We equip the inspection rooms of machining firms, and our own controller and software run the machines we install. We need a small computer-driven bridge coordinate measuring machine, 60 a year.

1. It measures 380 mm across, 450 mm front to back and 300 mm in height.
2. It travels at 200 mm/s in both horizontal directions and 150 mm/s vertically, and reaches these speeds within 50 mm.
3. Length error along any one axis is no more than 6 micrometres over 300 mm at 20 °C. The rooms are held at 20 ± 2 °C.
4. The table carries parts up to 150 kg and 550 mm wide. Its top is 700 to 900 mm above the floor and has M8 threads for our clamping kits.
5. It takes our stock probe head, which has a 14 mm shank. The vertical axis carries 0.5 kg.
6. Everything, moving parts included, stays within 1.1 m wide, 1.0 m deep and 2.0 m high. Leads and hose on the floor don't count.
7. It weighs no more than 450 kg, because of our lifting gear.
8. The controller stands apart. It supplies 24 V DC at 200 W continuous, and reads RS-422 position signals.
9. House air is 6 bar at a G1/4 connection. Use no more than 50 litres a minute.
10. The stop button, low air pressure or overtravel must cut motor power. The vertical axis must not fall when power or air is lost. Running into an end at full speed must do no damage.
11. Our fitters must be able to change a motor, belt or position sensor on site without realigning the machine.

# The design

**What the numbers ask**

1. **Load cases.** I take 0.5 m/s². It reaches 200 mm/s in 0.2² / (2 × 0.5) = 40 mm. I budget 41 kg for everything that moves front to back, of which 13 kg also moves across and about 3 kg up and down. The longest axis then needs 41 × 0.5 = 20 N. A 6 micrometre error leaves no room for friction that reverses with direction, so stiffness and smooth guiding decide more than force does.

**What moves, and what stands still**

2. **The bridge moves; the part stands still.** With a moving table, a 150 kg part alone needs 75 N, and the motion changes with every part.
3. **Two legs, not a cantilever.** The beam is an alumina box, 140 x 80 with 8 mm walls (I = 8.1 × 10⁶ mm⁴, E about 350 GPa).
   - The 128 N carriage sags it 128 × 810³ / (48EI) = 0.5 micrometres between the legs.
   - On a 600 mm cantilever it would be 128 × 600³ / (3EI) = 3.2.
   - Aluminium of the same section would sag five times as much as alumina.
4. **Granite table, 850 x 850 x 130, 254 kg.** At 200 mm thick it would weigh 390 kg, and the machine would pass 450 kg. It stands on four isolators, one over each post. On three it couldn't rock on an uneven stand, but with the bridge forward a 150 kg part centred 200 mm left and 280 mm forward would tip it (150 × 0.25 = 38 kg m against roughly 30). Ten M8 inserts are bonded into the top.
5. **One raised rail guides the bridge.** The granite rail is 850 x 140 x 65 and overhangs the table edge by 70 mm. Travel with stops (476), pad spacing (260) and one pad (50) take 786 mm of its length. The outer leg has a single pad on the table, so it doesn't fight the rail.

**Floating without lifting off**

6. **Air pads on all three axes.** Ball guides would bring reversing friction. There are nine pads for the bridge, eight for the carriage and nine for the ram, each on a ball under a fine-threaded adjuster. Disc springs preload the opposing pads.
7. **Two pads under the rail's overhang pull the bridge down.** The drive pulls low, about 0.49 m below the bridge's mass centre, so its 98 N peak pitches the bridge with 48 N m. The upper pads carry 255 N each and bear 255 × 0.26 = 66 N m. Without the two 145 N hold-downs they would carry 110 N and bear only 29 N m.
8. **The rail's flank resists yaw.** Two 200 N springs give 200 × 0.26 = 52 N m. The drive's peak acts about 0.43 m from the mass centre and gives 42 N m.

**Pulling without pushing sideways**

9. **One drive pattern for three axes.** A 24 V brushed motor (0.085 N m lasting, 0.125 peak) turns a toothed-belt reducer, then a 24-tooth pulley of 3 mm pitch.

| Axis | Needed | Lasting | Peak | Motor speed |
|---|---|---|---|---|
| Y, bridge | 20 N | 67 N | 98 N | 1,670 rpm |
| X, carriage | 7 N | 67 N | 98 N | 1,670 rpm |
| Z, ram | 2 N, balanced | 45 N | 65 N | 830 rpm |

   The Y and X figure is 0.085 × 10 × 0.9 / 0.01146 m = 67 N. With the belt just tight enough to stay taut at the 98 N peak, its two strands bend the 8 mm shaft with 98 N × 10 mm / 50 mm³ = 20 MPa beside its bearing.
10. **A spring-steel leaf joins belt and slide.** It is stiff along the travel and soft square to its face, so a belt that runs out of line that way doesn't push the slide off its film.

**A ram that weighs nothing and mustn't fall**

11. **The counterbalance is inside the ram.** The ram is a hollow alumina box, 50 mm square. A 16 mm cylinder hangs in it, and its piston hangs still on a 3 mm wire from a mast. At 1.35 bar it lifts 0.135 × 194 mm² = 26 N; at 1.6 bar, with the rated load, 31 N. A counterweight would add moving mass, and a coil spring's force would change over 300 mm.
12. **A spring-applied lock holds the ram with 64 N of friction** when its valve loses power or the air fails. It presses with 160 N on a lining with a friction of 0.4. That is twice the 31 N of ram and load; 40 N would exceed them by less than a third, which is too little for dry friction above someone's hand. Two pads take the sideways push, 80 N each. With the 65 N of their preload this makes 145 N on 452 mm², or 0.32 N/mm². It can press their films out, but it is light for hard-anodised faces, and the ram slides only a millimetre or two before it stands.

**Stops and measuring**

13. **Each end has a limit switch, then a stop.** The bridge brings ½ × 41 × 0.2² = 0.8 J. A hydraulic absorber takes it over 10 mm with about 80 N, or about 180 N if the drive still pushes at its peak. That case equals 2 × 1.8 J / 0.2² = 90 kg, and the absorber is made for 10 to 50. A harder one would brake with about 180 N even with the drive off, and yaw the bridge with 180 × 0.39 = 70 N m, against the 52 its pads bear. So a second limit switch in series must be added at each end, to make sure that the drive is cut. If a limit switch has shorted the motor, its 98 N brakes as well: 48 + 80 × 0.46 = 85 N m of pitch and 42 + 80 × 0.39 = 73 N m of yaw, more than the 66 and 52 the pads bear. The shorting resistors must therefore be larger, for a softer brake. The light ram meets rubber buffers.
14. **Optical tape scales with 0.5 micrometre RS-422 readers.** Y's tape lies on a steel strip fixed by one screw and free to grow under two shoulder screws, so it expands like a steel part. The X and Z tapes are glued to ceramic.

**Leads and air**

15. Five leads and tubes hang in a loop from the stand to the guide foot. Four go on up inside the guide leg and into the beam, beside the outer pad's own air tube, and three of the four loop behind it to the carriage. Reader signals run apart from motor current. The power and signal sockets are M20 and M25, so their plugs can't be swapped.

**Making 60 a year**

- Saddle, legs and carriage frame: A356 sand castings, milled where they mate. The legs have 5 and 6 mm walls, 1° of draft and openings that hold and clear their cores.
- Tower, mast, housings, hold-down brackets: 6061 milled from plate or block, with no tooling to pay back.
- Air pads, 1,560 a year: turned 6061, hard anodised, then lapped.
- Panels and covers: laser-cut sheet, mostly bent, powder coated.
- Hood: rotation-moulded PA6, 3 mm thick; the mould suits a large hollow shape at this number.
- Stand: welded square tube between two laser-cut decks.
- Bought: granite, ceramic, motors, belts, bearings, readers, absorbers, air unit, probe.

**Assembly**

1. Weld and coat the stand; fit feet, isolators, panels and the service plate with air unit and interlock board.
2. Bond the inserts, fit rail, scale strip and the Y stops to the granite, set it down, and mount the Y drive.
3. Build the carriage with tower, ram, mast, its two readers and the Z drive. Set the ram's pads with the air on, then slide the carriage onto the beam.
4. Set the guide foot, with the Y reader in it, on the rail, and fit the drive arm and the hold-downs.
5. Bolt the outer leg to the beam, lower both, and bolt the beam to the guide leg.
6. With the pads' tubes in and air from a test hose, float the bridge, set preloads, and square the axes.
7. Fit the X stops and the X drive, and clamp the X and Y belts to their slides; lay leads and the other tubes; balance the ram; test the stop circuit.
8. Fit covers and probe, let it settle at 20 °C, and map the errors.

For service, the covers come off with screws. The X and Y belts loop off overhung pulleys. The Z drive's pulley ends less than 4 mm from the tower, so that drive is unscrewed first to change its belt. Motors slide in slots, and the ground shims keep the gaps of the X and Y readers.

**Check against the brief**

1. Volume 380 x 450 x 300: met.
2. Speeds: met, within 40 mm by calculation.
3. Length error: to be tested after mapping.
4. Table: 800 mm high, 615 mm between leg and foot cover, M8 threads: met. 150 kg: met, even with the part centred over the front edge, where it brings 150 × 0.155 = 23 kg m against the table's 254 × 0.27 = 69. The rail's straightness has to be tested on the four mounts, which can twist the granite on an uneven stand.
5. 14 mm shank and 0.5 kg: met, with the regulator reset for the load.
6. Size: about 960 x 870 x 1,812 mm: met.
7. Mass: 380 kg: met.
8. Power: (3 × 2.5 + 0.4) A × 24 V = 190 W, and about 3 W for the 5 V converter, against 200 W: met. Short peaks reach 11.5 A, or 276 W; whether the controller's supply allows them is still to be asked of the buyer. The readers send RS-422: met.
9. Air: 6 bar and G1/4 met. Use is an estimated 34 litres a minute at most, mainly past the piston: to be tested.
10. Safe stop: provided for, with 64 N of lock against 31 N of ram and load; the circuit, the lock's hold and, once the resistors are changed and the second limit switches added, the full-speed stops are to be tested.
11. Service on site: met for motors, belts and the X and Y readers. The Z reader sits between ram and tower, so changing it in place is to be tested.

**Trade-offs I accept**

- X and Y have no friction brake. Their shorted motors resist motion but don't hold a position.
- Ceramic grows less than steel: 380 mm × 4.5 × 10⁻⁶ = 1.7 micrometres per degree on X, and 1.4 over the 300 mm of Z, to be corrected by temperature. The sensors for that aren't in the model yet, and must be added to beam and ram.
- The aluminium guide foot and leg grow about 8 micrometres per degree in height. The probe is therefore checked again on the reference sphere when the room drifts.
- There are no bellows. Escaping air keeps only the tracks under the pads clean.

design.py (build123d, millimetres) builds the pieces and their assembly, and ends with product, the parts list, where each made piece names the folder of its shop programs. Its other words: bodies: what moves as one, the first standing still; joins: how the copies of a body hold; joints: a tree, each at 0 in the pose drawn; stops: copies that meet at the end of a range; couples: gears, screws, belts and cables; followers: pushed along until they touch; cables: drawn only; order: each copy with the way it comes from, and how far; show: about six seconds of the product at work; carries: the load of its use; yearly: how many are made in a year; spec: the ratings, loads, sizes and flows of such a product; drives: what moves each axis; tools: tool points with their payload; tolerances: datums, sizes and fits that matter, by piece. Part 1 of 4:

FILE: design.py
"""Moving-bridge coordinate measuring machine, 380 x 450 x 300, on air bearings."""
import math
from functools import cache
from typing import NamedTuple

from build123d import *


# ---------------------------------------------------------------- sizes: axes and links
TABLE_Z = 800  # table top above the floor
TABLE_W, TABLE_T, TABLE_EDGE = 850, 130, 3
BEAM_Y, BEAM_Z = -17, 515  # beam centre from the table's middle and top
BEAM_X, BEAM_D, BEAM_H = (-416, 512), 80, 140
BEAM_WALL = 8
RAM_X, RAM_Y, RAM_END = -23, -101, -199  # ram centre along the beam and before it; its lower end below the beam centre
RAM_W = 50
RAM_L, RAM_WALL = 467, 6
MEASURING, SPEED = {"Y": (-148, 302), "X": (-150, 230), "Z": (-107, 193)}, {"Y": 200, "X": 200, "Z": 150}  # reached at 0.5 m/s2
TRIP = {"Y": 3, "X": 3, "Z": 1}  # from the end of the measuring travel to where the limit switch opens
SHOCK_STROKE = 10  # begins where the switch opens, and takes the 0.8 J of the bridge at full speed with about 80 N
OVERRUN = {"Y": TRIP["Y"] + SHOCK_STROKE, "X": TRIP["X"] + SHOCK_STROKE, "Z": 3}  # the light ram meets rubber buffers
RANGES = {axis: (low - OVERRUN[axis], high + OVERRUN[axis]) for axis, (low, high) in MEASURING.items()}

# ---------------------------------------------------------------- sizes: stand
STAND_X, STAND_Y = 350, 320  # half sizes over the pillars
PILLAR_W, PILLAR_R, PANEL_SUNK = 78, 20, 85
PANEL_T, PANEL_R, PANEL_SEAM = 1, 3, 0.6
SHEET_EDGE = 0.25  # sheet too large for the tumbler has its cut edges broken so much with a brush before it is coated
PANEL_Z, BAND_Z = (45, 610), (495, 662)
DECK_Z, DECK_T, DECK_INSET, DECK_WINDOW = (54, 610), 4, 10, (300, 260, 40)  # outer faces of the two decks
DECK_TAB, DECK_TAB_L, PANEL_SCREW_IN, PANEL_SCREW_AT = 26, 260, 16, 100
POST_X, POST_Y, TUBE_W, TUBE_WALL, TUBE_R = 300, 270, 50, 2, 4
BOSS_D, BOSS_H, STUD_M, STUD_HOLE = 30, 16, 12, 14
FOOT_D, FOOT_H, FOOT_STUD = 50, 28, 50
ISOLATOR_D, ISOLATOR_H, ISOLATOR_STUD = 75, 30, 37  # with the rated load near a corner of the table, the one there bears about 205 kg
SERVICE_Z, SERVICE_W, SERVICE_H, SERVICE_T, SERVICE_LAP = 280, 280, 300, 4, 20
SERVICE_SOCKETS = {"Controller": (-100, -105), "Signal": (-55, -105)}
SOCKET_M = {"Controller": 20, "Signal": 25, "Probe": 14}  # power and signal plugs differ, so that neither fits the other's socket
PLUG_M = {20: 16, 25: 20, 14: 10}  # the plug's thread in each socket
GROMMET_AT, GROMMET_D, GROMMET_BORE = (90, -25), 46, 38
AIR_UNIT_Y, AIR_MODULE, AIR_UNIT_SCREWS = 95, 40, 80
INTERLOCK_AT, INTERLOCK_SIZE, JUNCTION_SIZE = (-35, -5), (150, 110), (96, 64)
BOARD_T, BOARD_HOLE, BOARD_HOLE_IN, BOARD_LIFT, PLUG_H = 1.6, 3.2, 4.5, 8, 8

# ---------------------------------------------------------------- sizes: table and rail
RAIL_X, RAIL_Y, RAIL_H = (355, 495), (-410, 440), 65
RAIL_BOLT_X, RAIL_BOLT_Y, RAIL_BOLT_SINK, RAIL_DOWEL_Y = 390, (-340, -110, 120, 350), (18, 14.6), (-280, 295)
SPAR_X, SPAR_Y, SPAR_H = (370, 410), (-402, 432), 15
SPAR_SCREW_X, SPAR_FIXED_Y, SPAR_FREE_Y, Y_TAPE_X = 400, 10, (-220, 240), 378
SHOULDER, SHOULDER_HEAD, SHOULDER_THREAD, WAVE_GAP = (6, 10), (10, 4.5), (5, 9.5), 0.7  # ISO 7379, and the room of its wave washer
MARK_Y, MARK_SIZE = -372, (4, 44, 10)  # beside the spar; it picks the mark on the tape at which Y is zeroed, 7 inside the measuring travel
INSERT_MID, INSERT_PITCH, INSERT_EXTRA = (-14, -57), (172, 198), (158, -205)
INSERT_D, INSERT_L, INSERT_M = 18, 20, 8
SPHERE_D, SPHERE_Z, SPHERE_STEM, SPHERE_THREAD = 25, 136, 6, 18
SPHERE_FOOT_D, SPHERE_FOOT_H, SPHERE_POST_D, SPHERE_POST_H, SPHERE_POST_CONE, SPHERE_POST_TIP = 54, 22, 36, 94, 14, 14
BLOCK_AT, BLOCK_SIZE, BLOCK_STEP = (-86, 23), (68, 100, 57), (20, 45, 21)

# ---------------------------------------------------------------- sizes: bridge (y from the beam centre, z from the table top)
LEG_TOP = BEAM_Z - BEAM_H / 2
OUTER_X, OUTER_T, OUTER_FOOT_Y, OUTER_FOOT_Z = -379.5, 75, (-161, 86), (3, 80)
OUTER_WINDOW = [(-113, 74, 5), (59, 74, 5), (15, 406, 5), (-26, 406, 5)]
OUTER_WALL, OUTER_BOLT_X, OUTER_PAD_Y, OUTER_HATCH = 5, 22, 20, (44, 46)  # with the pad here, the two on the rail share their load evenly
OUTER_POCKET, OUTER_VENT = (60, 78, 12), (18, 56)  # round the pad; through the head
GUIDE_X, GUIDE_T, GUIDE_FOOT_Y, GUIDE_KNEE = 430.5, 165, (-146, 123), 138
GUIDE_WINDOW_Y, GUIDE_APEX = (-108, 85), (-2, 10, 405)
GUIDE_OPENING = (124, 376, 398)  # in the rear strut, under the apex
GUIDE_WALL, GUIDE_SOLE_R, GUIDE_BOLT_X, GUIDE_DOWEL_X, GUIDE_VENT, GUIDE_NOTCH = 6, 2.5, 62, 47, (80, 56), (72, 18)
GUIDE_SOLE_VENTS = 14, 24  # the front one only holds the core, and leaves two bars of 12 through which the riser feeds the sole; the rear one passes the harness
LEG_DRAFT, LEG_EDGE, LEG_HEAD, LEG_SOLE, BEAM_BOLT_Y = 1, 3, 24, 20, 20
BEAM_SEAT, SPOT_FACE = (17, 0.5), (20, 1.5)  # ground in the beam through its upper holes; milled in the saddle's roof
BOX_X, BOX_Y, BOX_Z, COVER_T, END_PLATE_T = (274, 531.5), (-243, 133), (5, 136.5), 1.5, 2
BOX_SCREWS = {"inner": [(293, 123), (293, 20)], "outer": [(502, 123), (519, 80)]}
BOX_TAB_Z = {"inner": (10, 131), "outer": (68, 131)}
BOX_TAB_W = {"inner": 28, "outer": 38}
BOX_RAIL_GAP, BOX_STRIP_TOP = 3, 86
BOX_POSTS_TOP, BOX_POSTS_SIDE = [(492, -85), (492, 30)], [(-140, 60), (38, 60)]
SADDLE_Y, SADDLE_Z, SADDLE_ROOF, SADDLE_BOSS, SADDLE_WELL = (-233, 123), (8, 105), 12, 44, 28
Y_PAD_Y, Y_PAD_TOP_X, Y_PAD_SIDE_Z, Y_READER_Y = (-195, 65), 455, 33, -214
Y_ARM_Y, Y_ARM_W, Y_ARM_Z, Y_ARM_RISER = -55, 44, (-56, -1), 499
HOLD_DOWN_X, HOLD_DOWN_Y, HOLD_DOWN_NOSE = 462, (20, -150), 14  # the pads under the rail's overhang
SADDLE_MANIFOLD_AT, SADDLE_CLAMP_AT = (400, -20), (-5, 45)
SADDLE_WAYS = [(350, -224, 10), (Y_TAPE_X, -88, 28)]  # for the air tube, and for the reader's lead with its plug
END_COVER_T, END_COVER_L = 1, {"outer": 78, "guide": 166}
HARNESS_X, BEAM_ENTRY_Y, BEAM_EXIT_Z, BEAM_WAY_D = 418, 6, -38, 36  # the harness comes up the leg and leaves by the rear wall

# ---------------------------------------------------------------- sizes: air bearings
FILM = 0.005  # drawn at 5 micrometres; really 6 to 10 at 4.5 bar under the loads of the three slides
PAD_D = {"Y": 50, "X": 40, "Z": 24}
PAD_T, PAD_PORT_Z, PAD_FLAT, PAD_RING = 11, 5.5, 0.5, 0.3  # ring groove's radius as a share of the diameter
PAD_GROOVE = 1, 0.008  # ring and spokes hold a fifth of the film's air at most, and the jewel lies flush with their floor: more room behind the jewel would make the pad hammer
PAD_LAP = 0.01  # lapped off the anodised face; the grooves are cut that much deeper
PAD_SPOKES = 3  # they feed the ring evenly from the jewel, which lies under the ball, so that the pad floats level
ORIFICE_D, ORIFICE_L, ORIFICE_BORE, ORIFICE_FEED = 2, 1.5, 0.5, 1  # the holder; the 0.15 jewel in the mouth of its bore is left off
ORIFICE_ROOM = 0.1  # on the holder's supply side, so that a stepped gauge, not the seat's floor, sets the jewel's height while it is bonded
PAD_GAP, PAD_WALL = 13, 10  # guide to frame, and the frame's wall
SEAT_D, SEAT_SHANK, SEAT_HEAD, SEAT_H, SEAT_CONE, BALL_D = 8, 3.5, 7.8, 9, 1.5, 8
KEEPER, KEEPER_Z, KEEPER_GROOVE, KEEPER_RECESS = (6, 1.5), 7.4, (6.15, 1.85), (8.8, 1, 3.15)  # an O-ring on the seat snaps behind the adjuster's lip
ADJUSTER_M, ADJUSTER_L, ADJUSTER_BORE, ADJUSTER_DEEP, ADJUSTER_KEY = 12, 18, 8.2, 11.5, 4
DISC_OD, DISC_ID, DISC_T = 8, 4.2, {"Y": 0.4, "X": 0.4, "Z": 0.3}
DISC_STACK = {"Y": 1.38, "X": 1.5, "Z": 1.4}  # three discs, free 1.8, 1.8 and 1.65: 200, 145 and 65 N
TEE_OUT, TEE_D, TEE_L, TUBE_D, ELBOW_RISE = 5.5, 7.5, 20, 4, 55
MANIFOLD, MANIFOLD_PITCH, MANIFOLD_SCREW = (62, 22, 16), 13, (24, 7)

# ---------------------------------------------------------------- sizes: drives (z along the shaft, y away from the mounting face)
SHAFT_OUT, HOUSING_T, HOUSING_STEM, HOUSING_TOP, HOUSING_FOOT, HOUSING_EAR = 44, 16, (-12, 19), 12, 42, 12
HOUSING_SCREW_X, HOUSING_SCREW_Z, HOUSING_POST_X, IDLER_SLOT = 30, 5.5, 14.5, 6
WEB_T, WEB_W, MOTOR_SLOT = 5, 36, 4
BEARING_D, BEARING_W, BEARING_FLANGE, SHAFT_D = 16, 5, (18, 1.1), 8
SHAFT_COLLAR, SHAFT_GROOVE, SHAFT_FLAT, SHAFT_PLAY, END_PLAY = (10, 1.5), (7.6, 0.9), 0.5, 0.01, 0.1
MOTOR_D, MOTOR_L, TACHO_L, MOTOR_BOSS, MOTOR_SHAFT, MOTOR_SCREW_Y = 30, 68, 24, 13, (4, 22), 11
MOTOR_NM, MOTOR_PEAK_NM, BELT_EFFICIENCY = 0.085, 0.125, 0.9  # 24 V, 60 W; the amplifier limits the peak
MAIN_PITCH, MAIN_TEETH, MAIN_W, MAIN_BACK, MAIN_LAND, MAIN_TOOTH = 3, 24, 9, 0.79, 0.38, 1.15
MAIN_SPAN = {"Y": 636, "X": 714, "Z": 366}  # stock belts of 1344, 1500 and 804
FINE_PITCH, FINE_W, FINE_BACK, FINE_LAND, FINE_FLANGE_Z = 2, 6, 0.38, 0.254, 18.5
PINION_TEETH, WHEEL_TEETH, FINE_TEETH = 12, {"Y": 120, "X": 120, "Z": 80}, {"Y": 150, "X": 150, "Z": 154}
MOTOR_ANGLE = {"Y": 0, "X": 0, "Z": -50}
MAIN_PULLEY, FINE_PULLEY = (7.5, 1.2, 10.4), (6.5, 1, 7)  # hub, flange, face
Y_DRIVE_AT, X_DRIVE_AT, Z_DRIVE_Z, Z_BELT_X, Z_CLAMP_Z = (330, -90), (391, 26), 45, 65.5, 186
LEAF_OUT, LEAF_T, LEAF_W, LEAF_REACH, LEAF_SCREW = 62, 0.8, 26, 34, 8
RAM_LEAF_T = 1.5  # the ram's leaf is a long strut, which the belt pushes up from below
CLAMP_L, CLAMP_W, CLAMP_PAD_T, CLAMP_JAW_T, CLAMP_GROOVES = 16, 23, 5.75, 5, 5
BELT_BED, CLAMP_GROOVE_W = 1, 2.1  # the belt's 1.17 back is squeezed by 15%, and its teeth are wedged in 60 degree grooves
BELT_COVER_H, BELT_COVER_LIP, BELT_COVER_SPAN = (-88, 38), {"Y": 76, "X": 48}, {"Y": (-684, 102), "X": (-733, 121)}
X_GUARDS, X_GUARD_LIP, X_END_LIP = ((-733, -675), (-74, 121)), 85.5, (74, 85.5)  # beyond the carriage's reach the cover closes in on the beam
POST_L, SHORT_POST_L = 30, 12  # hexagon standoffs
SHOCK_M, SHOCK_L, SHOCK_OUT, SHOCK_ROD, SHOCK_BUTTON = 12, 52, 18, 3.2, (7.7, 3)
SHOCK_BLOCK_W, SHOCK_BOSS, SHOCK_FOOT, SHOCK_SCREWS = 18, (9, 23), (49, 6), (30, 43)  # behind the shock absorber's nose
SWITCH, SWITCH_SCREWS, SWITCH_SPOT = (28, 16, 10), (-9, 1), 10  # it senses only at a spot 10 ahead of its middle, and opens when its target's edge gets there
Y_SHOCK_Z, Y_SWITCH_Z, X_SHOCK_Z, X_SWITCH_Z, Z_SWITCH_X = -48, -24, -40, 54, (-20, 0)
READER, READER_SCREW, READER_GAP, TAPE_W, TAPE_T, TAPE_MARGIN = (36, 14, 12), 12, 1, 6, 0.2, 16
SHIM_T, READER_SEAT = 1.5, {"Y": 20, "X": 12}  # a casting is milled back by the shim, which is ground to set the gap; the cutters of the seats

# ---------------------------------------------------------------- sizes: carriage (from the beam's centre line, at the ram)
FRAME_X, FRAME_R = 92, 6
X_PAD_X, X_PAD_LOW, X_PAD_HIGH, X_PAD_REAR, X_READER_AT = 70, -45, 48, 5, (72, 28)  # against the ram's overhang, the upper front pad keeps 85 N and the lower two 100 N each
X_ARM_X, X_ARM_T, X_ARM_SCREW, X_ARM_LUG = (-28, 42), 18, 20, (30, 124)
X_LOOP_Y, LEAD_CLAMP_Y, LEAD_CLAMP_T, LEAD_CLAMP_SCREW_Y = {"carriage": 107, "Z drive": 114.5, "air": 119.5}, (74, 121), 10, (80, 94)
TOWER_Z, TOWER_SCREW_Z, TOWER_DOWEL_Z, MAST_SCREW_Z, MAST_DOWEL_Z = (-10, 155), (-2, 70), 50, (106, 146), 117
Z_PAD_Z, Z_PAD_PAIR, Z_MID, Z_TAPE_Y = (11, 145), 12.5, 75, 17
MAST_Z, MAST_T, MAST_RIGHT, MAST_TOP_LEFT, MAST_KNEE = (94, 479), 15, 58, -26, 230  # belt and counterbalance bend its top by 0.12
MAST_HEAD_W, MAST_HEAD_T, MAST_HEAD_NOSE, MAST_HEAD_SCREW = 44, 13, 12, 14  # the hood rests on it
JUNCTION_Z, REGULATOR_AT, REGULATOR_W, REGULATOR_SCREW = 197, (10, 262), 32, 22
VALVE_AT, VALVE_SIZE, VALVE_SCREW, VALVE_COIL = (10, 345), (40, 22, 20), 7, (15, 26)
LOCK_M, LOCK_D, LOCK_L, LOCK_GAP = 16, 28, 26, 0.5
CARRIAGE_MANIFOLD_Y, BUFFER_H, BUFFER_AT = 31, 3, (-19, 12)
PLUG_AT, PLUG_D, PLUG_L = (-76, -86, -68), 18, 33
BRACKET_W, BRACKET_T, BRACKET_DROP, BRACKET_SCREW = 30, 2, 22, 8
HOOD_Z, HOOD_FRONT, HOOD_REAR = (-70, 495), (-188, -174), 146
HOOD_SHOULDER, HOOD_NECK, HOOD_WAIST, HOOD_TOP_REAR = 161, (16, 207), 216, -45
HOOD_HALF, HOOD_TOWER_HALF, HOOD_TOP_HALF, HOOD_FACE_HALF = 125, 110, 79, (77, 72)
HOOD_LEDGE, HOOD_STEP_Y, HOOD_STEP_TOP, HOOD_EDGE = (47, 65), -77, (83, -58), 6
HOOD_SLOT, HOOD_SCREW_Z = (-42, 68, 88), (57, -51)
HOOD_HOLE, HOOD_TOP_SCREW_Y = 5, -78
HOOD_WALL, HOOD_NOTCH, HOOD_SLOT_R, HOOD_TRIM = 3, (131, 67), 4.5, 12

# ---------------------------------------------------------------- sizes: ram (from the middle of its lower end)
SPIGOT_L, SPIGOT_PLAY, SPIGOT_R = 18, 0.2, 4
MOUNT_W, MOUNT_H = 49, 21
CAP_T, CAP_X, CAP_LEAF_X, CAP_PORT_X, CAP_CHAMBER, CAP_VENT, CAP_SCREW = 12, (-48, 32), 16, -3, (14, 7), 14, 20.5
CYLINDER_D, CYLINDER_BORE, CYLINDER_L, CYLINDER_TOP = 20, 16, 326, 4  # honed tube, bore H7
WIRE_D, BUSH_D, PISTON_Z, PISTON_L, PISTON_PLAY, WIRE_BORE = 3, 6, 143, 10, 0.03, 3.1
WIRE_BALL_D, WIRE_BALL_TOP, WIRE_THREAD, WIRE_NUT = 8, 0.5, 8, (5.5, 2.4, 4)
WIRE_SEAT_D, WIRE_SEAT_T, WIRE_SEAT_CONE, WIRE_FLOAT, WIRE_FLOOR = 14, 2.5, (4, 7), 1.5, 2  # the seat slides by its float, so that the wire finds the ram's axis
SHANK_D, SHANK_OUT, SHANK_IN, HEAD_D, HEAD_H, HEAD_NOSE = 14, 20, 25, 25, 30, 15
PROBE_D, EXTENSION_L, PROBE_L, STYLUS_L, RUBY_D = 13, 50, 38, 27, 4

# ---------------------------------------------------------------- sizes: cables and tubes
COIL_D, COIL_LEAD, COIL_TURNS = 14, 4, 24
FLOOR_LEADS = [((520, -100), (640, -230), (780, -200), (930, -60), (1160, 50)), ((520, -60), (980, 210), (1100, 150), (920, -80), (850, -220), (870, -290))]
LEADS = {"carriage": (-15.5, 7), "Z drive": (-7.5, 6), "X drive": (0, 6), "Y reader": (7, 4), "air": (14, 6)}  # place under a clamp, and diameter
LANES = {"air": -11, "carriage": -4, "Z drive": 3, "X drive": 10}  # side by side through leg and beam
CABLE_CLAMP, CABLE_CLAMP_SCREW, CABLE_GRIP, FITTING_L, BEND = (62, 10, 11), 25, 0.5, 14, 3.2  # bends in diameters
INTERLOCK_PLUGS = {"carriage": (-46, -45), "Y reader": (-50, -33), "X drive": (-52, 46), "Y motor": (-28, 46), "Z drive": (-4, 46), "Y limit 1": (-66, 8), "Y limit 2": (-66, -2), "pressure": (-66, -12),
                   "valve": (-66, -22), "amplifier": (30, 46), "signals": (-3, -46), "stop": (-3, -33), "supply": (52, -46), "motor power": (34, -46)}
JUNCTION_PLUGS = {"carriage": (-18, 23), "Z drive": (18, 23), "Z motor": (37, 12), "X reader": (-24, -25), "Z reader": (-31, -13), "Z limit 1": (14, -25), "Z limit 2": (28, -25), "probe": (37, -12),
                  "lock valve": (40, 0)}

# ---------------------------------------------------------------- standard sizes
PITCH = {2: 0.4, 3: 0.5, 4: 0.7, 5: 0.8, 6: 1, 8: 1.25, 12: 1.75}
CLEAR = {3: 3.4, 4: 4.5, 5: 5.5, 6: 6.6, 8: 9}
CAP_HEAD = {3: (5.5, 2.5), 4: (7, 3), 5: (8.5, 4), 8: (13, 6)}  # ISO 4762: head, key
BUTTON_HEAD = {3: (5.7, 1.65, 2), 4: (7.6, 2.2, 2.5)}  # ISO 7380: head, height, key
CLINCH = {3: (4.2, 6.3, 1.5), 4: (5.4, 7.9, 2)}  # shank, body, height
NUT_AF, NUT_H = 18, 6  # ISO 4035, M12
STANDOFF_STUD, STANDOFF_DEEP = {3: 4, 4: 6}, {3: 5.5, 4: 9}
DOWELS = {"Rail dowel": (8, 40), "Leg dowel": (6, 20), "Tower dowel": (4, 16)}  # ISO 2338
DOWEL_FLOAT = 1  # in granite and ceramic, the bush of the second dowel is a slot
WASHER, WAVE_WASHER = (8.4, 16, 1.6), (6.4, 12, 0.5)  # ISO 7089 M8 and DIN 137 M6
G_QUARTER, DRILL_POINT = (13.16, 1.337), math.tan(math.radians(31))  # ISO 228; cone of a 118 degree drill
CAP, BUTTON, SET = "ISO4762", "ISO7380", "ISO4026"
SCREWS = {"Panel screw": (BUTTON, 4, 8), "Cover screw": (BUTTON, 4, 8), "Plate screw": (BUTTON, 3, 8), "Air unit screw": (CAP, 5, 10), "Board screw": (CAP, 3, 6), "Rail bolt": (CAP, 8, 70),
          "Spar screw": (CAP, 5, 20), "Leg bolt": (CAP, 8, 30), "Beam bolt": (CAP, 8, 30), "Drive screw": (CAP, 5, 20), "Tower screw": (CAP, 5, 20), "Arm screw": (CAP, 5, 20),
          "X arm screw": (CAP, 4, 35), "Shock block screw": (CAP, 5, 16), "Motor screw": (CAP, 3, 8), "Clamp screw": (CAP, 3, 12), "Leaf screw": (CAP, 3, 6), "Switch screw": (CAP, 3, 12),
          "Reader screw": (CAP, 3, 16), "Manifold screw": (CAP, 3, 25), "Tension screw": (SET, 4, 10), "Pulley screw": (SET, 4, 4), "Pinion screw": (SET, 3, 3), "Head screw": (SET, 5, 16),
          "Port plug": (SET, 5, 5), "Ram cap screw": (BUTTON, 3, 20)}

EX, EY, EZ = Vector(1, 0, 0), Vector(0, 1, 0), Vector(0, 0, 1)
TRAVEL = {"Y": EY, "X": EX, "Z": EZ}
UP = (Align.CENTER, Align.CENTER, Align.MIN)
CUT = Mode.SUBTRACT


# ================================================================ features
class Bore(NamedTuple):
    """A hole from `at`, drilled `along`. With a pitch it is tapped; sink is a counterbore's diameter and depth."""
    at: Vector
    along: Vector
    d: float
    depth: float
    through: bool = True
    pitch: float = 0
    sink: tuple = (0, 0)
    reamed: bool = False

    @property
    def core(self):
        return round(self.d - self.pitch - 0.2 * self.reamed + 1e-6, 1)

    @property
    def drilled(self):
        return self.depth + (3 * self.pitch + 1.5 * self.reamed) * (not self.through)


def plain(at, along, d, depth, **more):
    return Bore(Vector(at), along, d, depth, **more)


def clear(at, along, m, depth, sink=0):
    return Bore(Vector(at), along, CLEAR[m], depth, sink=(CAP_HEAD[m][0] + (1.5 if m % 2 else 1), sink) if sink else (0, 0))


def tapped(at, along, m, depth, through=False, pitch=0, **more):
    return Bore(Vector(at), along, m, depth, through, pitch or PITCH[m], **more)


def dowel_holes(name, places, along, wall=0):
    """Reamed from the joint's face: through a wall, or blind for half of the pin."""
    d, length = DOWELS[name]
    return [plain(at, along, d, wall or length / 2 + 1, through=bool(wall), reamed=True) for at in places]


def frame(at, z, x=None):
    return Plane(Vector(at), x_dir=x, z_dir=z).location


def point(place, *xyz):
    return (place * Pos(*xyz)).position


def turn(place, way):
    return point(place, way) - place.position


def moved(holes, place):
    return [h._replace(at=point(place, h.at), along=turn(place, h.along)) for h in holes]


def behind(holes, place, m, depth, through=False, gap=0):
    """The threads that take the screws of a piece standing at `place`."""
    return [tapped(h.at + h.along * (h.depth + gap), h.along, m, depth, through) for h in moved(holes, place)]


def heads(holes, place, lift=0):
    """Where the screws of these holes bear."""
    return [frame(h.at + h.along * (h.sink[1] - lift), -h.along) for h in moved(holes, place)]


def drill(holes):
    for h in holes:
        with Locations(frame(h.at, h.along)):
            Cylinder(h.d / 2, h.depth, align=UP, mode=CUT)
            if h.sink[1]:
                Cylinder(h.sink[0] / 2, h.sink[1], align=UP, mode=CUT)
            if not h.through:
                Cylinder(h.core / 2, h.drilled, align=UP, mode=CUT)
                with Locations((0, 0, h.drilled)):
                    Cone(h.core / 2, 0, h.core / 2 * DRILL_POINT, align=UP, mode=CUT)


def outline(plane, corners):
    """A sketch through corners (u, v), or (u, v, radius) where they are round."""
    with BuildSketch(plane) as sketch:
        Polygon(*[c[:2] for c in corners], align=None)
        for c in corners:
            if len(c) > 2 and c[2] > 0:
                fillet(sketch.vertices().sort_by_distance((*c[:2], 0))[0], c[2])
    return sketch.sketch


def slab(axis, span, corners, mode=Mode.ADD):
    """Extrudes an outline along x (drawn in y, z), y (in x, z) or z (in x, y)."""
    plane, way = {"x": (Plane.YZ.offset(span[0]), EX), "y": (Plane.XZ.offset(-span[0]), EY), "z": (Plane.XY.offset(span[0]), EZ)}[axis]
    extrude(outline(plane, corners), span[1] - span[0], dir=way, mode=mode)


def oblong(u, v, radius=0):
    return [(u[0], v[0], radius), (u[1], v[0], radius), (u[1], v[1], radius), (u[0], v[1], radius)]


def about(size, middle=0):
    return middle - size / 2, middle + size / 2


def block(x, y, z, mode=Mode.ADD):
    slab("z", z, oblong(x, y), mode)


def rod(at, along, d, length, mode=Mode.ADD):
    with Locations(frame(at, along)):
        Cylinder(d / 2, length, align=UP, mode=mode)


def hexagon(z, across, length, mode=Mode.ADD):
    with BuildSketch(Plane.XY.offset(z)) as sketch:
        RegularPolygon(across / 2, 6, major_radius=False)
    extrude(sketch.sketch, length, mode=mode)


def slot(at, along, lengthwise, width, travel, depth):
    with BuildSketch(Plane(Vector(at), x_dir=lengthwise, z_dir=along)) as sketch:
        SlotCenterToCenter(travel, width)
    extrude(sketch.sketch, depth, mode=CUT)


def hole_and_slot(holes):
    """Takes a pair of dowels: one fixes the place, the other only the direction."""
    fixed, free = holes
    drill([fixed])
    slot(free.at, free.along, (free.at - fixed.at).normalized(), free.d, DOWEL_FLOAT, free.depth)


def turned(profile, mode=Mode.ADD):
    """Revolves corners (radius, z) about z."""
    revolve(outline(Plane.XZ, profile), Axis.Z, mode=mode)


def beside(line, by, closed=False):
    """The line that runs `by` to the left of another."""
    corners, out = [Vector(*c[:2]) for c in line], []
    for k, c in enumerate(corners):
        ways = [(b - a).normalized() for a, b, there in ((corners[k - 1], c, k > 0), (c, corners[(k + 1) % len(line)], k + 1 < len(line))) if there or closed]
        left = [Vector(-w.Y, w.X) for w in ways]
        shift = (left[0] + left[-1]) * (by / (1 + left[0].dot(left[-1])))
        out.append((c.X + shift.X, c.Y + shift.Y, *line[k][2:]))
    return out


def bent(line, thickness, radius):
    """Section of a sheet that lies to the left of a line; a corner may bring its own inside radius."""
    near, far = [c[:2] for c in line], [c[:2] for c in beside(line, thickness)]
    for k in range(1, len(line) - 1):
        a, b, c = (Vector(*p[:2]) for p in line[k - 1:k + 2])
        inside, left = (line[k][2:] or (radius,))[0], (b - a).cross(c - b).Z > 0
        near[k] += (inside + thickness * left,)
        far[k] += (inside + thickness * (not left),)
    return near + far[::-1]


def folded(line, thickness, radius, toward):
    """The same for one bend, with the sheet on the side of the point `toward`."""
    a, b = Vector(*line[0]), Vector(*line[1])
    return bent(line if (b - a).cross(Vector(*toward) - a).Z > 0 else line[::-1], thickness, radius)


def break_edges(sheet, thickness, width):
    """Chamfers a sheet's cut edges on both sides. With no width it stays as the laser leaves it."""
    if width:
        rims = sheet.faces().filter_by(lambda face: 2 * face.area < thickness * sum(edge.length for edge in face.edges()))
        skin = {edge for face in sheet.faces() - rims for edge in face.edges()}
        chamfer([edge for edge in rims.edges() if edge in skin], width)


def drafted(corners, thickness, mode=Mode.ADD):
    """A cast body, or its window, drawn in y and z and parted at x = 0."""
    lean = thickness / 4 * math.tan(math.radians(LEG_DRAFT)) * (-1 if mode == CUT else 1)
    sections = [outline(Plane.YZ.offset(x), beside(corners, by, True)) for x, by in ((-thickness / 2, lean), (0, -lean), (thickness / 2, lean))]
    loft(sections, ruled=True, mode=mode)


# ================================================================ frames of the links
HERE = Location()
TABLE = Pos(0, 0, TABLE_Z)
BRIDGE = Pos(0, BEAM_Y, TABLE_Z)
BEAM = BRIDGE * Pos(0, 0, BEAM_Z)
CARRIAGE = BEAM * Pos(RAM_X, 0, 0)
RAM = CARRIAGE * Pos(0, RAM_Y, RAM_END)
WIRE = CARRIAGE * Pos(0, RAM_Y, 0)
OUTER_LEG, GUIDE_LEG = Pos(OUTER_X, 0, 0), Pos(GUIDE_X, 0, 0)

FRAME_Y, FRAME_Z = BEAM_D / 2 + PAD_GAP + PAD_WALL, BEAM_H / 2 + PAD_GAP + PAD_WALL
TOWER_X = RAM_W / 2 + PAD_GAP + PAD_WALL
SADDLE_X = RAIL_X[0] - PAD_GAP - PAD_WALL, RAIL_X[1] + PAD_GAP + PAD_WALL


def within(host, place):
    return host.inverse() * place


# ================================================================ air bearings
class Pad(NamedTuple):
    """A pad on its guide: the way it lifts, the side of its port, and the way the air tube runs past."""
    size: str
    at: tuple
    lift: Vector
    port: Vector
    flow: Vector
    sprung: bool = False
    last: bool = False

    @property
    def place(self):
        return frame(Vector(self.at) + self.lift * FILM, self.lift, self.port)

    @property
    def fitting(self):
        return frame(point(self.place, PAD_D[self.size] / 2 - PAD_FLAT, 0, PAD_PORT_Z), self.port, -self.flow)

    def thread(self, well=0):
        return tapped(Vector(self.at) + self.lift * (PAD_GAP + PAD_WALL + well), -self.lift, ADJUSTER_M, PAD_WALL + well + 2 * (self.size == "Y" and not well), True, 1, sink=(SADDLE_WELL, well))


def ram_face(x, y, z):
    return x * RAM_W / 2, RAM_Y + y * RAM_W / 2, z


SADDLE_PADS = [Pad("Y", (RAIL_X[0], y, Y_PAD_SIDE_Z), -EX, EZ, EY, True) for y in Y_PAD_Y]
SADDLE_PADS += [Pad("Y", (Y_PAD_TOP_X, y, RAIL_H), EZ, -EX, -EY) for y in Y_PAD_Y[::-1]]
SADDLE_PADS += [Pad("Y", (RAIL_X[1], y, Y_PAD_SIDE_Z), EX, EZ, EY) for y in Y_PAD_Y]
# With these two each upper pad carries 255 N, and the bridge bears 66 N m of pitch; the drive's peak gives 48.
HOLD_DOWN_PADS = [Pad("X", (HOLD_DOWN_X, y, 0), -EZ, -EX, -EY, True, y < 0) for y in HOLD_DOWN_Y]
LEG_PAD = Pad("Y", (OUTER_X, OUTER_PAD_Y, 0), EZ, EY, -EZ, last=True)
LEFT_PADS, RIGHT_PADS = ([Pad("X", (s * X_PAD_X, BEAM_D / 2, X_PAD_REAR), EY, EX * -s, -EZ, True), Pad("X", (s * X_PAD_X, -BEAM_D / 2, X_PAD_LOW), -EY, EX * -s, EZ),
                          Pad("X", (s * X_PAD_X, 0, BEAM_H / 2), EZ, EX * -s, EY, last=True)] for s in (-1, 1))
LEFT_PADS.insert(1, Pad("X", (0, 0, -BEAM_H / 2), -EZ, -EX, -EY, True))
RIGHT_PADS.insert(2, Pad("X", (0, -BEAM_D / 2, X_PAD_HIGH), -EY, EX, EZ))
LOWER_PADS, UPPER_PADS = ([Pad("Z", ram_face(0, 1, z), EY, port, EX, True), Pad("Z", ram_face(1, 0, z), EX, port, -EY)] for z, port in zip(Z_PAD_Z, (EZ, -EZ)))
FRONT_PAIR = [Pad("Z", (s * Z_PAD_PAIR, RAM_Y - RAM_W / 2, Z_PAD_Z[0]), -EY, EX * s, -EY.rotate(Axis.X, ELBOW_RISE), last=True) for s in (1, -1)]
LOWER_PADS += FRONT_PAIR[:1]
UPPER_PADS += [Pad("Z", ram_face(0, -1, Z_PAD_Z[1]), -EY, -EZ, -EX), Pad("Z", ram_face(-1, 0, Z_PAD_Z[1]), -EX, -EZ, EY, True),
               Pad("Z", ram_face(-1, 0, Z_PAD_Z[0]), -EX, EZ, -EY, True), FRONT_PAIR[1]]  # the upper tube goes on to the two lower left pads

SEAT_Z = PAD_T - SEAT_SHANK
BALL_Z = SEAT_Z + SEAT_H - SEAT_CONE + BALL_D / 2 / math.cos(math.radians(30))
STACK_Z = BALL_Z + math.sqrt(BALL_D**2 - DISC_ID**2) / 2


def adjuster_z(pad):
    return (STACK_Z + DISC_STACK[pad.size] if pad.sprung else BALL_Z + math.sqrt(BALL_D**2 - ADJUSTER_KEY**2) / 2) - ADJUSTER_DEEP


def pad_profile(size):
    r = PAD_D[size] / 2
    return [(0, 0), (r - 0.3, 0), (r, 0.3), (r, PAD_T - 1), (r - 1, PAD_T), (SEAT_D / 2 + 0.3, PAD_T), (SEAT_D / 2, PAD_T - 0.3), (SEAT_D / 2, SEAT_Z), (0, SEAT_Z)]


def pad_holes(size):
    port = PAD_D[size] / 2 - PAD_FLAT
    return [plain((port, 0, PAD_PORT_Z), -EX, 2.5, port, through=False), tapped((port, 0, PAD_PORT_Z), -EX, 3, 5),
            plain((0, 0, 0), EZ, ORIFICE_FEED, PAD_PORT_Z, through=False, sink=(ORIFICE_D + 0.05, ORIFICE_L + ORIFICE_ROOM))]


@cache
def make_air_pad(size):
    r, ring = PAD_D[size] / 2, PAD_D[size] * PAD_RING
    with BuildPart() as pad:
        turned(pad_profile(size))
        turned(oblong(about(PAD_GROOVE[0], ring), (0, PAD_GROOVE[1])), CUT)
        with PolarLocations(ring / 2, PAD_SPOKES):
            Box(ring, *PAD_GROOVE, align=UP, mode=CUT)
        block((r - PAD_FLAT, r), (-r, r), (0, PAD_T), CUT)  # seat of the fitting
        drill(pad_holes(size))
    return pad.part


KEEPER_SPAN, RECESS_SPAN = about(KEEPER_GROOVE[1], KEEPER_Z), (KEEPER_RECESS[1], sum(KEEPER_RECESS[1:]))
SEAT_PROFILE = [(0, 0), (SEAT_D / 2 - 0.32, 0), (SEAT_D / 2 - 0.02, 0.3), (SEAT_D / 2 - 0.02, SEAT_SHANK), (SEAT_HEAD / 2, SEAT_SHANK + 0.3), (SEAT_HEAD / 2, SEAT_H - 0.3), (SEAT_HEAD / 2 - 0.3, SEAT_H),
                (SEAT_CONE * math.sqrt(3), SEAT_H), (0, SEAT_H - SEAT_CONE)]
ADJUSTER_PROFILE = [(ADJUSTER_BORE / 2 + 0.4, 0), (ADJUSTER_M / 2 - 0.7, 0), (ADJUSTER_M / 2, 0.7), (ADJUSTER_M / 2, ADJUSTER_L - 0.7), (ADJUSTER_M / 2 - 0.7, ADJUSTER_L),
                    (ADJUSTER_KEY / 2, ADJUSTER_L), (ADJUSTER_KEY / 2, ADJUSTER_DEEP), (ADJUSTER_BORE / 2, ADJUSTER_DEEP), (ADJUSTER_BORE / 2, 0.4)]


@cache
def make_turned(*profile):
    with BuildPart() as piece:
        turned(profile)
    return piece.part


def make_orifice():
    return make_turned(*oblong((ORIFICE_BORE / 2, ORIFICE_D / 2), (0, ORIFICE_L)))


@cache
def make_ball_seat():
    with BuildPart() as seat:
        turned(SEAT_PROFILE)
        turned(oblong((KEEPER_GROOVE[0] / 2, SEAT_D), KEEPER_SPAN), CUT)
    return seat.part


@cache
def make_keeper_ring():
    with BuildPart() as ring:
        Torus(sum(KEEPER) / 2, KEEPER[1] / 2)
    return ring.part


@cache
def make_adjuster():
    with BuildPart() as adjuster:
        turned(ADJUSTER_PROFILE)
        turned(oblong((0, KEEPER_RECESS[0] / 2), RECESS_SPAN), CUT)
        hexagon(ADJUSTER_L, ADJUSTER_KEY + 0.05, -ADJUSTER_KEY * 1.25, CUT)
    return adjuster.part


@cache
def make_disc_stack(size):
    height, thick = DISC_STACK[size], DISC_T[size]
    rise = height / 3 - thick
    with BuildPart() as stack:
        for k in range(3):
            low, high = (DISC_ID / 2, DISC_OD / 2)[::-1 if k % 2 else 1]
            z, lap = k * height / 3, 0.02 * (k < 2)
            turned([(low, z), (high, z + rise), (high, z + rise + thick + lap), (low, z + thick)])
    return stack.part


@cache
def make_pad_fitting(elbow=False):
    """Push-in tee or elbow, M3, for 4 mm tube."""
    start = -TEE_D / 2 if elbow else -TEE_L / 2
    with BuildPart() as fitting:
        rod((0, 0, 0), -EZ, 3, 3.5)
        hexagon(0, 5.5, TEE_OUT - 2)
        rod((start, 0, TEE_OUT), EX, TEE_D, TEE_L / 2 - start)
        rod((start + elbow, 0, TEE_OUT), EX, TUBE_D + 0.1, TEE_L, CUT)
        rod((0, 0, TEE_OUT), -EZ, 1.6, TEE_L, CUT)
    return fitting.part


MANIFOLD_SCREWS = [clear((s * MANIFOLD_SCREW[0], s * MANIFOLD_SCREW[1], MANIFOLD[2]), -EZ, 3, MANIFOLD[2]) for s in (-1, 1)]
MANIFOLD_ENDS = [tapped((s * MANIFOLD[0] / 2, 0, MANIFOLD[2] / 2), EX * -s, 5, 6) for s in (1, -1)]
MANIFOLD_PORTS = [tapped((k * MANIFOLD_PITCH, s * MANIFOLD[1] / 2, MANIFOLD[2] / 2), EY * -s, 5, 6) for k in (1, 0, -1) for s in (1, -1)]
MANIFOLD_HOLES = [plain(h.at, h.along, h.core, h.at.dot(-h.along)) for h in MANIFOLD_ENDS + MANIFOLD_PORTS] + MANIFOLD_ENDS + MANIFOLD_PORTS + MANIFOLD_SCREWS
SADDLE_MANIFOLD = frame((*SADDLE_MANIFOLD_AT, SADDLE_Z[1]), EZ, -EY)
CARRIAGE_MANIFOLD = frame((0, CARRIAGE_MANIFOLD_Y, FRAME_Z), EZ, EY)


@cache
def make_manifold():
    with BuildPart() as manifold:
        block(about(MANIFOLD[0]), about(MANIFOLD[1]), (0, MANIFOLD[2]))
        drill(MANIFOLD_HOLES)
    return manifold.part


# ================================================================ drives
AXES = "YXZ"
MAIN_R = MAIN_TEETH * MAIN_PITCH / math.tau
MAIN_HUB_Z = -BEARING_FLANGE[1] - SHAFT_COLLAR[1] - MAIN_PULLEY[0] - 2 * MAIN_PULLEY[1] - MAIN_PULLEY[2]
MAIN_Z = MAIN_HUB_Z + MAIN_PULLEY[0] + MAIN_PULLEY[1] + MAIN_PULLEY[2] / 2
FINE_Z = FINE_FLANGE_Z + FINE_PULLEY[1] + FINE_PULLEY[2] / 2
FINE_HUB_Z = FINE_FLANGE_Z + sum(FINE_PULLEY) + FINE_PULLEY[1]  # the hubs of wheel and pinion point outward
CLIP_Z = HOUSING_T + BEARING_FLANGE[1] + END_PLAY
DRIVE = {"Y": TABLE * frame((TABLE_W / 2 + SHAFT_OUT, *Y_DRIVE_AT), -EZ, EY), "X": BEAM * Pos(X_DRIVE_AT[0], BEAM_D / 2 + SHAFT_OUT, X_DRIVE_AT[1]),
         "Z": CARRIAGE * frame((Z_BELT_X - MAIN_Z, -FRAME_Y - SHAFT_OUT, Z_DRIVE_Z), EX, EZ)}
IDLER = {a: DRIVE[a] * Pos(-MAIN_SPAN[a], 0, 0) for a in "YX"} | {"Z": CARRIAGE * frame((Z_BELT_X + MAIN_Z, -FRAME_Y - SHAFT_OUT, Z_DRIVE_Z + MAIN_SPAN["Z"]), -EX, -EZ)}
CLAMP_FROM = {"Y": BRIDGE * Pos(0, Y_ARM_Y, 0), "X": CARRIAGE, "Z": CARRIAGE * Pos(0, 0, Z_CLAMP_Z)}
LEAF = {a: IDLER[a] * frame((within(IDLER[a], CLAMP_FROM[a]).position.X, LEAF_OUT - SHAFT_OUT, MAIN_Z), EY, EX * (1 if a == "Y" else -1)) for a in AXES}


def fine_radius(teeth):
    return teeth * FINE_PITCH / math.tau


def motor_span(axis):
    """Distance of the shafts at which the reducer's belt is taut."""
    wheel, pinion, span = fine_radius(WHEEL_TEETH[axis]), fine_radius(PINION_TEETH), 80
    for _ in range(20):
        a = math.asin((wheel - pinion) / span)
        span = (FINE_TEETH[axis] * FINE_PITCH - wheel * (math.pi + 2 * a) - pinion * (math.pi - 2 * a)) / (2 * math.cos(a))
    return span


MOTOR = {a: Rot(0, 0, MOTOR_ANGLE[a]) * Pos(motor_span(a), 0, 0) for a in AXES}
MOTOR_SCREWS = [clear((0, s * MOTOR_SCREW_Y, HOUSING_T), -EZ, 3, WEB_T) for s in (-1, 1)]
HOUSING_SCREWS = [clear((s * HOUSING_SCREW_X, HOUSING_EAR - SHAFT_OUT, HOUSING_SCREW_Z), -EY, 5, HOUSING_EAR) for s in (-1, 1)]
HOUSING_POST = [tapped((HOUSING_POST_X, HOUSING_TOP, HOUSING_T / 2), -EY, 4, 8)]
HOUSING_BORE = [plain((0, 0, 0), EZ, BEARING_D, HOUSING_T, reamed=True)]
TENSION_HOLE = [tapped((-HOUSING_FOOT, HOUSING_EAR / 2 - SHAFT_OUT, HOUSING_SCREW_Z), EX, 4, HOUSING_FOOT - HOUSING_SCREW_X - IDLER_SLOT / 2, True)]
HOUSING_OUTLINE = [(-HOUSING_FOOT, -SHAFT_OUT), (HOUSING_FOOT, -SHAFT_OUT), (HOUSING_FOOT, HOUSING_EAR - SHAFT_OUT), (HOUSING_STEM[1], HOUSING_EAR - SHAFT_OUT, 3.5), (HOUSING_STEM[1], HOUSING_TOP),
                   (HOUSING_STEM[0], HOUSING_TOP, 8), (HOUSING_STEM[0], HOUSING_EAR - SHAFT_OUT, 7), (-HOUSING_FOOT, HOUSING_EAR - SHAFT_OUT)]


def housing_holes(axis):
    return HOUSING_BORE + HOUSING_SCREWS + HOUSING_POST * (axis != "Z")


@cache
def make_drive_housing(axis="X"):
    motor, half = MOTOR[axis].position, WEB_W / 2
    if axis == "Z":  # the web reaches over the frame's upper edge
        web = [(0, -SHAFT_OUT), (motor.X + 2 - half, -SHAFT_OUT, 3.5), (motor.X + 2 - half, motor.Y - half, 10), (motor.X + half, motor.Y - half, 10), (motor.X + half, -SHAFT_OUT, 20), (HOUSING_STEM[1], HOUSING_TOP), (0, HOUSING_TOP)]
    else:
        web = [(0, -SHAFT_OUT), (HOUSING_FOOT, -SHAFT_OUT), (motor.X + half, -half, 10), (motor.X + half, half, 10), (motor.X - half, half), (HOUSING_STEM[1], HOUSING_TOP), (0, HOUSING_TOP)]
    with BuildPart() as housing:
        slab("z", (0, HOUSING_T), HOUSING_OUTLINE)
        slab("z", (HOUSING_T - WEB_T, HOUSING_T), web)
        for y, width in ((0, MOTOR_BOSS + 0.2), (-MOTOR_SCREW_Y, CLEAR[3]), (MOTOR_SCREW_Y, CLEAR[3])):  # the motor slides to tighten its belt
            slot(point(MOTOR[axis], 0, y, HOUSING_T), -EZ, turn(MOTOR[axis], EX), width, MOTOR_SLOT, WEB_T)
        drill(housing_holes(axis))
    return housing.part


IDLER_HOLES = HOUSING_BORE + HOUSING_POST + TENSION_HOLE


@cache
def make_idler_block():
    with BuildPart() as idler:
        slab("z", (0, HOUSING_T), HOUSING_OUTLINE)
        for h in HOUSING_SCREWS:
            slot(h.at + EY, h.along, EX, h.d, IDLER_SLOT, h.depth + 1)
        drill(IDLER_HOLES)
    return idler.part


def shaft_profile(driven):
    r, collar, groove, seat = (SHAFT_D - SHAFT_PLAY) / 2, SHAFT_COLLAR[0] / 2, SHAFT_GROOVE[0] / 2, -BEARING_FLANGE[1]
    end = FINE_HUB_Z if driven else CLIP_Z + 3
    return [(0, MAIN_HUB_Z), (r - 0.5, MAIN_HUB_Z), (r, MAIN_HUB_Z + 0.5), (r, seat - SHAFT_COLLAR[1]), (collar, seat - SHAFT_COLLAR[1]), (collar, seat), (r, seat),
            (r, CLIP_Z), (groove, CLIP_Z), (groove, CLIP_Z + SHAFT_GROOVE[1]), (r, CLIP_Z + SHAFT_GROOVE[1]), (r, end - 0.5), (r - 0.5, end), (0, end)]


def shaft_flats(driven):
    return [about(5, MAIN_HUB_Z + MAIN_PULLEY[0] / 2)] + [about(5, FINE_HUB_Z - FINE_PULLEY[0] / 2)] * driven


@cache
def make_shaft(driven):
    with BuildPart() as shaft:
        turned(shaft_profile(driven))
        for z in shaft_flats(driven):
            block((SHAFT_D / 2 - SHAFT_FLAT, SHAFT_D), about(SHAFT_D), z, CUT)
    return shaft.part


CLAMP_PAD_HOLES = [clear((0, s * LEAF_SCREW, 0), -EZ, 3, CLAMP_PAD_T) for s in (-1, 1)]
CLAMP_GROOVE_X, CLAMP_GROOVE_H = [(k - CLAMP_GROOVES // 2) * MAIN_PITCH for k in range(CLAMP_GROOVES)], CLAMP_GROOVE_W / 2 * math.sqrt(3)
CLAMP_JAW_HOLES = behind(CLAMP_PAD_HOLES, HERE, 3, CLAMP_JAW_T + BELT_BED, True)
LEAF_SCREWS = [clear((s * LEAF_SCREW, LEAF_REACH, LEAF_T), -EZ, 3, LEAF_T) for s in (-1, 1)]
LEAF_CLAMP_SCREWS = [clear((0, s * LEAF_SCREW, LEAF_T), -EZ, 3, LEAF_T) for s in (-1, 1)]
CAP_IN_LEAF = within(LEAF["Z"], RAM * Pos(CAP_LEAF_X, 0, RAM_L + CAP_T / 2)).position
Z_LEAF_SCREWS = [clear((CAP_IN_LEAF.X, CAP_IN_LEAF.Y + s * LEAF_SCREW, RAM_LEAF_T), -EZ, 3, RAM_LEAF_T) for s in (-1, 1)]
Z_CLAMP_SCREWS = [clear((0, s * LEAF_SCREW, RAM_LEAF_T), -EZ, 3, RAM_LEAF_T) for s in (-1, 1)]


@cache
def make_clamp_pad():
    with BuildPart() as pad:
        block(about(CLAMP_L), about(CLAMP_W), (-CLAMP_PAD_T, 0))
        drill(CLAMP_PAD_HOLES)
    return pad.part


@cache
def make_clamp_jaw():
    bed, rise = -CLAMP_PAD_T - BELT_BED, CLAMP_GROOVE_H + 0.5
    root, half = bed - CLAMP_GROOVE_H, rise / math.sqrt(3)
    with BuildPart() as jaw:
        block(about(CLAMP_L), about(CLAMP_W), (bed - CLAMP_JAW_T, -CLAMP_PAD_T))
        block(about(CLAMP_L), about(MAIN_W + 3.4), (bed, -CLAMP_PAD_T), CUT)
        for x in CLAMP_GROOVE_X:  # for the belt's teeth
            slab("y", about(MAIN_W), [(x, root), (x + half, root + rise), (x - half, root + rise)], CUT)
            with Locations([(x, y, root) for y in about(MAIN_W)]):
                Cone(0, half, rise, align=UP, mode=CUT)
        drill(CLAMP_JAW_HOLES)
    return jaw.part


@cache
def make_coupling_leaf():
    with BuildPart() as leaf:
        slab("z", (0, LEAF_T), oblong(about(LEAF_W), (-CLAMP_W / 2 - 1, LEAF_REACH + 6), 3))
        drill(LEAF_SCREWS + LEAF_CLAMP_SCREWS)
    return leaf.part


@cache
def make_ram_leaf():
    (low, top), far, edge = about(CAP_T, CAP_IN_LEAF.X), CAP_IN_LEAF.Y + LEAF_W / 2, CLAMP_W / 2 + 1
    with BuildPart() as leaf:
        slab("z", (0, RAM_LEAF_T), [(-CLAMP_L / 2, -edge, 3), (top - CAP_T, -edge, 10), (top, edge, 10), (top, far, 3), (low, far, 3), (low, edge, 3), (-CLAMP_L / 2, edge, 3)])
        drill(Z_LEAF_SCREWS + Z_CLAMP_SCREWS)
    return leaf.part

BELT_COVER_IN = HOUSING_TOP + POST_L


def belt_cover_screws(axis):
    return [clear((x + HOUSING_POST_X, BELT_COVER_IN + COVER_T, HOUSING_T / 2), -EY, 4, COVER_T) for x in (0, -MAIN_SPAN[axis])]


@cache
def make_belt_cover(axis, edge=SHEET_EDGE):
    """A tray over belt and drive; under the rail its upper edge stays open for the drive arm."""
    (x0, x1), (z0, z1), back = BELT_COVER_SPAN[axis], BELT_COVER_H, BELT_COVER_IN + COVER_T
    lip, corner, shut = back - BELT_COVER_LIP[axis], 2 * COVER_T + 0.5, axis == "X"
    z0 += 0 if shut else 8
    left, right = (back - depth for depth in X_END_LIP) if shut else (lip, lip)
    with BuildPart() as cover:
        slab("x", (x0 + corner, x1 - corner), bent([(lip, z0)] * shut + [(back, z0), (back, z1), (lip, z1)], COVER_T, COVER_T))
        for low, high in X_GUARDS * shut:
            slab("x", (max(low, x0 + corner), min(high, x1 - corner)), bent([(back - X_GUARD_LIP, z0), (back, z0), (back, z1), (back - X_GUARD_LIP, z1)], COVER_T, COVER_T))
        slab("z", (z0 + corner * shut, z1 - corner), bent([(x1, right), (x1, back), (x0, back), (x0, left)], COVER_T, COVER_T))
        break_edges(cover, COVER_T, edge)
        for h in belt_cover_screws(axis):
            slot(h.at, h.along, EX, h.d, IDLER_SLOT, h.depth)
    return cover.part


# Stops, limit switches and scale readers: z stands on the mounting face, x is along the travel.
SHOCK = frame((0, 0, SHOCK_OUT), EX, EZ)
SHOCK_BLOCK_SCREWS = [clear((-x, 0, SHOCK_FOOT[1]), -EZ, 5, SHOCK_FOOT[1]) for x in SHOCK_SCREWS]
SHOCK_THREAD = [tapped((-SHOCK_BOSS[0], 0, SHOCK_OUT), -EX, SHOCK_M, SHOCK_BOSS[1] - SHOCK_BOSS[0], True, 1)]
SWITCH_HOLES = [clear((x, 0, SWITCH[2]), -EZ, 3, SWITCH[2], 3) for x in SWITCH_SCREWS]
READER_THREADS = [tapped((s * READER_SCREW, 0, 0), EZ, 3, 7) for s in (-1, 1)]
Y_ENDS = [(s, BEAM_Y + Y_ARM_Y + end + s * Y_ARM_W / 2) for s, end in zip((-1, 1), RANGES["Y"])]
X_ENDS = [(s, RAM_X + end + s * FRAME_X) for s, end in zip((-1, 1), RANGES["X"])]
Y_SHOCKS = [frame((TABLE_W / 2, y, Y_SHOCK_Z), EX, EY * -s) for s, y in Y_ENDS]
X_SHOCKS = [frame((x, BEAM_D / 2, X_SHOCK_Z), EY, EX * -s) for s, x in X_ENDS]
Y_SWITCHES = [frame((TABLE_W / 2, y + s * (SWITCH_SPOT - SHOCK_STROKE), Y_SWITCH_Z), EX, EY * -s) for s, y in Y_ENDS]
X_SWITCHES = [frame((x + s * (SWITCH_SPOT - SHOCK_STROKE), BEAM_D / 2, X_SWITCH_Z), EY, EX * -s) for s, x in X_ENDS]
# The ram's cap passes over the body of a Z switch before it gets to the spot, which points outward.
Z_SWITCHES = [frame((x, -FRAME_Y, RAM_END + RAM_L + face + end + s * (TRIP["Z"] - SWITCH_SPOT)), -EY, EZ * s) for s, x, face, end in zip((-1, 1), Z_SWITCH_X, (0, CAP_T), MEASURING["Z"])]
Y_READER = frame((Y_TAPE_X, Y_READER_Y, SADDLE_Z[1] - SADDLE_ROOF), -EZ, EY)
X_READER = frame((*X_READER_AT, PAD_WALL - FRAME_Z), EZ, EX)
Z_READER = frame((TOWER_X - PAD_WALL, RAM_Y + Z_TAPE_Y, Z_MID), -EX, EZ)
SHIM = Pos(0, 0, -SHIM_T)


def reader_screws(reader, wall):
    return [clear(h.at - h.along * wall, h.along, 3, wall) for h in moved(READER_THREADS, reader)]


@cache
def make_reader_shim():
    with BuildPart() as shim:
        slab("z", (0, SHIM_T), oblong(about(READER[0]), about(READER[1]), 1.5))
        drill([clear(h.at, EZ, 3, SHIM_T) for h in READER_THREADS])
    return shim.part


@cache
def make_shock_block():
    (front, rear), (end, foot), top = SHOCK_BOSS, SHOCK_FOOT, SHOCK_OUT + SHOCK_BLOCK_W / 2
    with BuildPart() as holder:
        slab("y", about(SHOCK_BLOCK_W), [(-end, 0), (-front, 0), (-front, top), (-rear, top), (-rear, foot), (-end, foot)])
        drill(SHOCK_BLOCK_SCREWS + SHOCK_THREAD)
    return holder.part


def mounts(holes, places, m, depth, through=False):
    return [h for place in places for h in behind(holes, place, m, depth, through)]


def board_holes(size):
    return [plain((sx * (size[0] / 2 - BOARD_HOLE_IN), sy * (size[1] / 2 - BOARD_HOLE_IN), BOARD_T), -EZ, BOARD_HOLE, BOARD_T) for sx in (-1, 1) for sy in (-1, 1)]


@cache
def make_board(size):
    with BuildPart() as board:
        block(about(size[0]), about(size[1]), (0, BOARD_T))
        drill(board_holes(size))
    return board.part


CABLE_CLAMP_SCREWS = [clear((s * CABLE_CLAMP_SCREW, 0, CABLE_CLAMP[2]), -EZ, 3, CABLE_CLAMP[2], 4) for s in (-1, 1)]


def lead_groove(at, d):
    return [(at - d / 2, 0), (at + d / 2, 0), (at + d / 2, d - CABLE_GRIP, d / 2 - 0.1), (at - d / 2, d - CABLE_GRIP, d / 2 - 0.1)]


@cache
def make_cable_clamp():
    with BuildPart() as clamp:
        slab("z", (0, CABLE_CLAMP[2]), oblong(about(CABLE_CLAMP[0]), about(CABLE_CLAMP[1]), 3))
        for x, d in LEADS.values():
            slab("y", about(CABLE_CLAMP[1]), lead_groove(x, d), CUT)
        drill(CABLE_CLAMP_SCREWS)
    return clamp.part


# ================================================================ stand
POSTS = [(sx * POST_X, sy * POST_Y) for sx, sy in ((1, 1), (1, -1), (-1, -1), (-1, 1))]
BRACE_ANGLE, BRACE_REACH = math.degrees(math.atan2(POST_Y, POST_X)), math.hypot(POST_X, POST_Y) - TUBE_W / 2
BRACE_Z, STAND_POST_L = DECK_Z[1] - DECK_T - TUBE_W / 2, DECK_Z[1] - DECK_Z[0] - 2 * DECK_T
STAND_TUBES = {  # from, to, and the mitres at both ends
    "post": (0, STAND_POST_L, 0, 0), "long brace": (-BRACE_REACH, BRACE_REACH, 0, 0),
    "short brace": (TUBE_W / 2 / math.sin(math.radians(2 * BRACE_ANGLE)), BRACE_REACH, 90 - 2 * BRACE_ANGLE, 0)}


@cache
def make_stand_tube(kind):
    start, end, *mitres = STAND_TUBES[kind]
    a, b = (TUBE_W / 2 * math.tan(math.radians(m)) for m in mitres)
    with BuildPart() as tube:
        slab("x", (start - TUBE_W, end + TUBE_W), oblong(about(TUBE_W), about(TUBE_W), TUBE_R))
        slab("x", (start - TUBE_W, end + TUBE_W), oblong(about(TUBE_W - 2 * TUBE_WALL), about(TUBE_W - 2 * TUBE_WALL), TUBE_R - TUBE_WALL), CUT)
        slab("z", about(2 * TUBE_W), [(start - 2 * a, -TUBE_W), (end - 2 * b, -TUBE_W), (end + 2 * b, TUBE_W), (start + 2 * a, TUBE_W)], Mode.INTERSECT)
    return tube.part
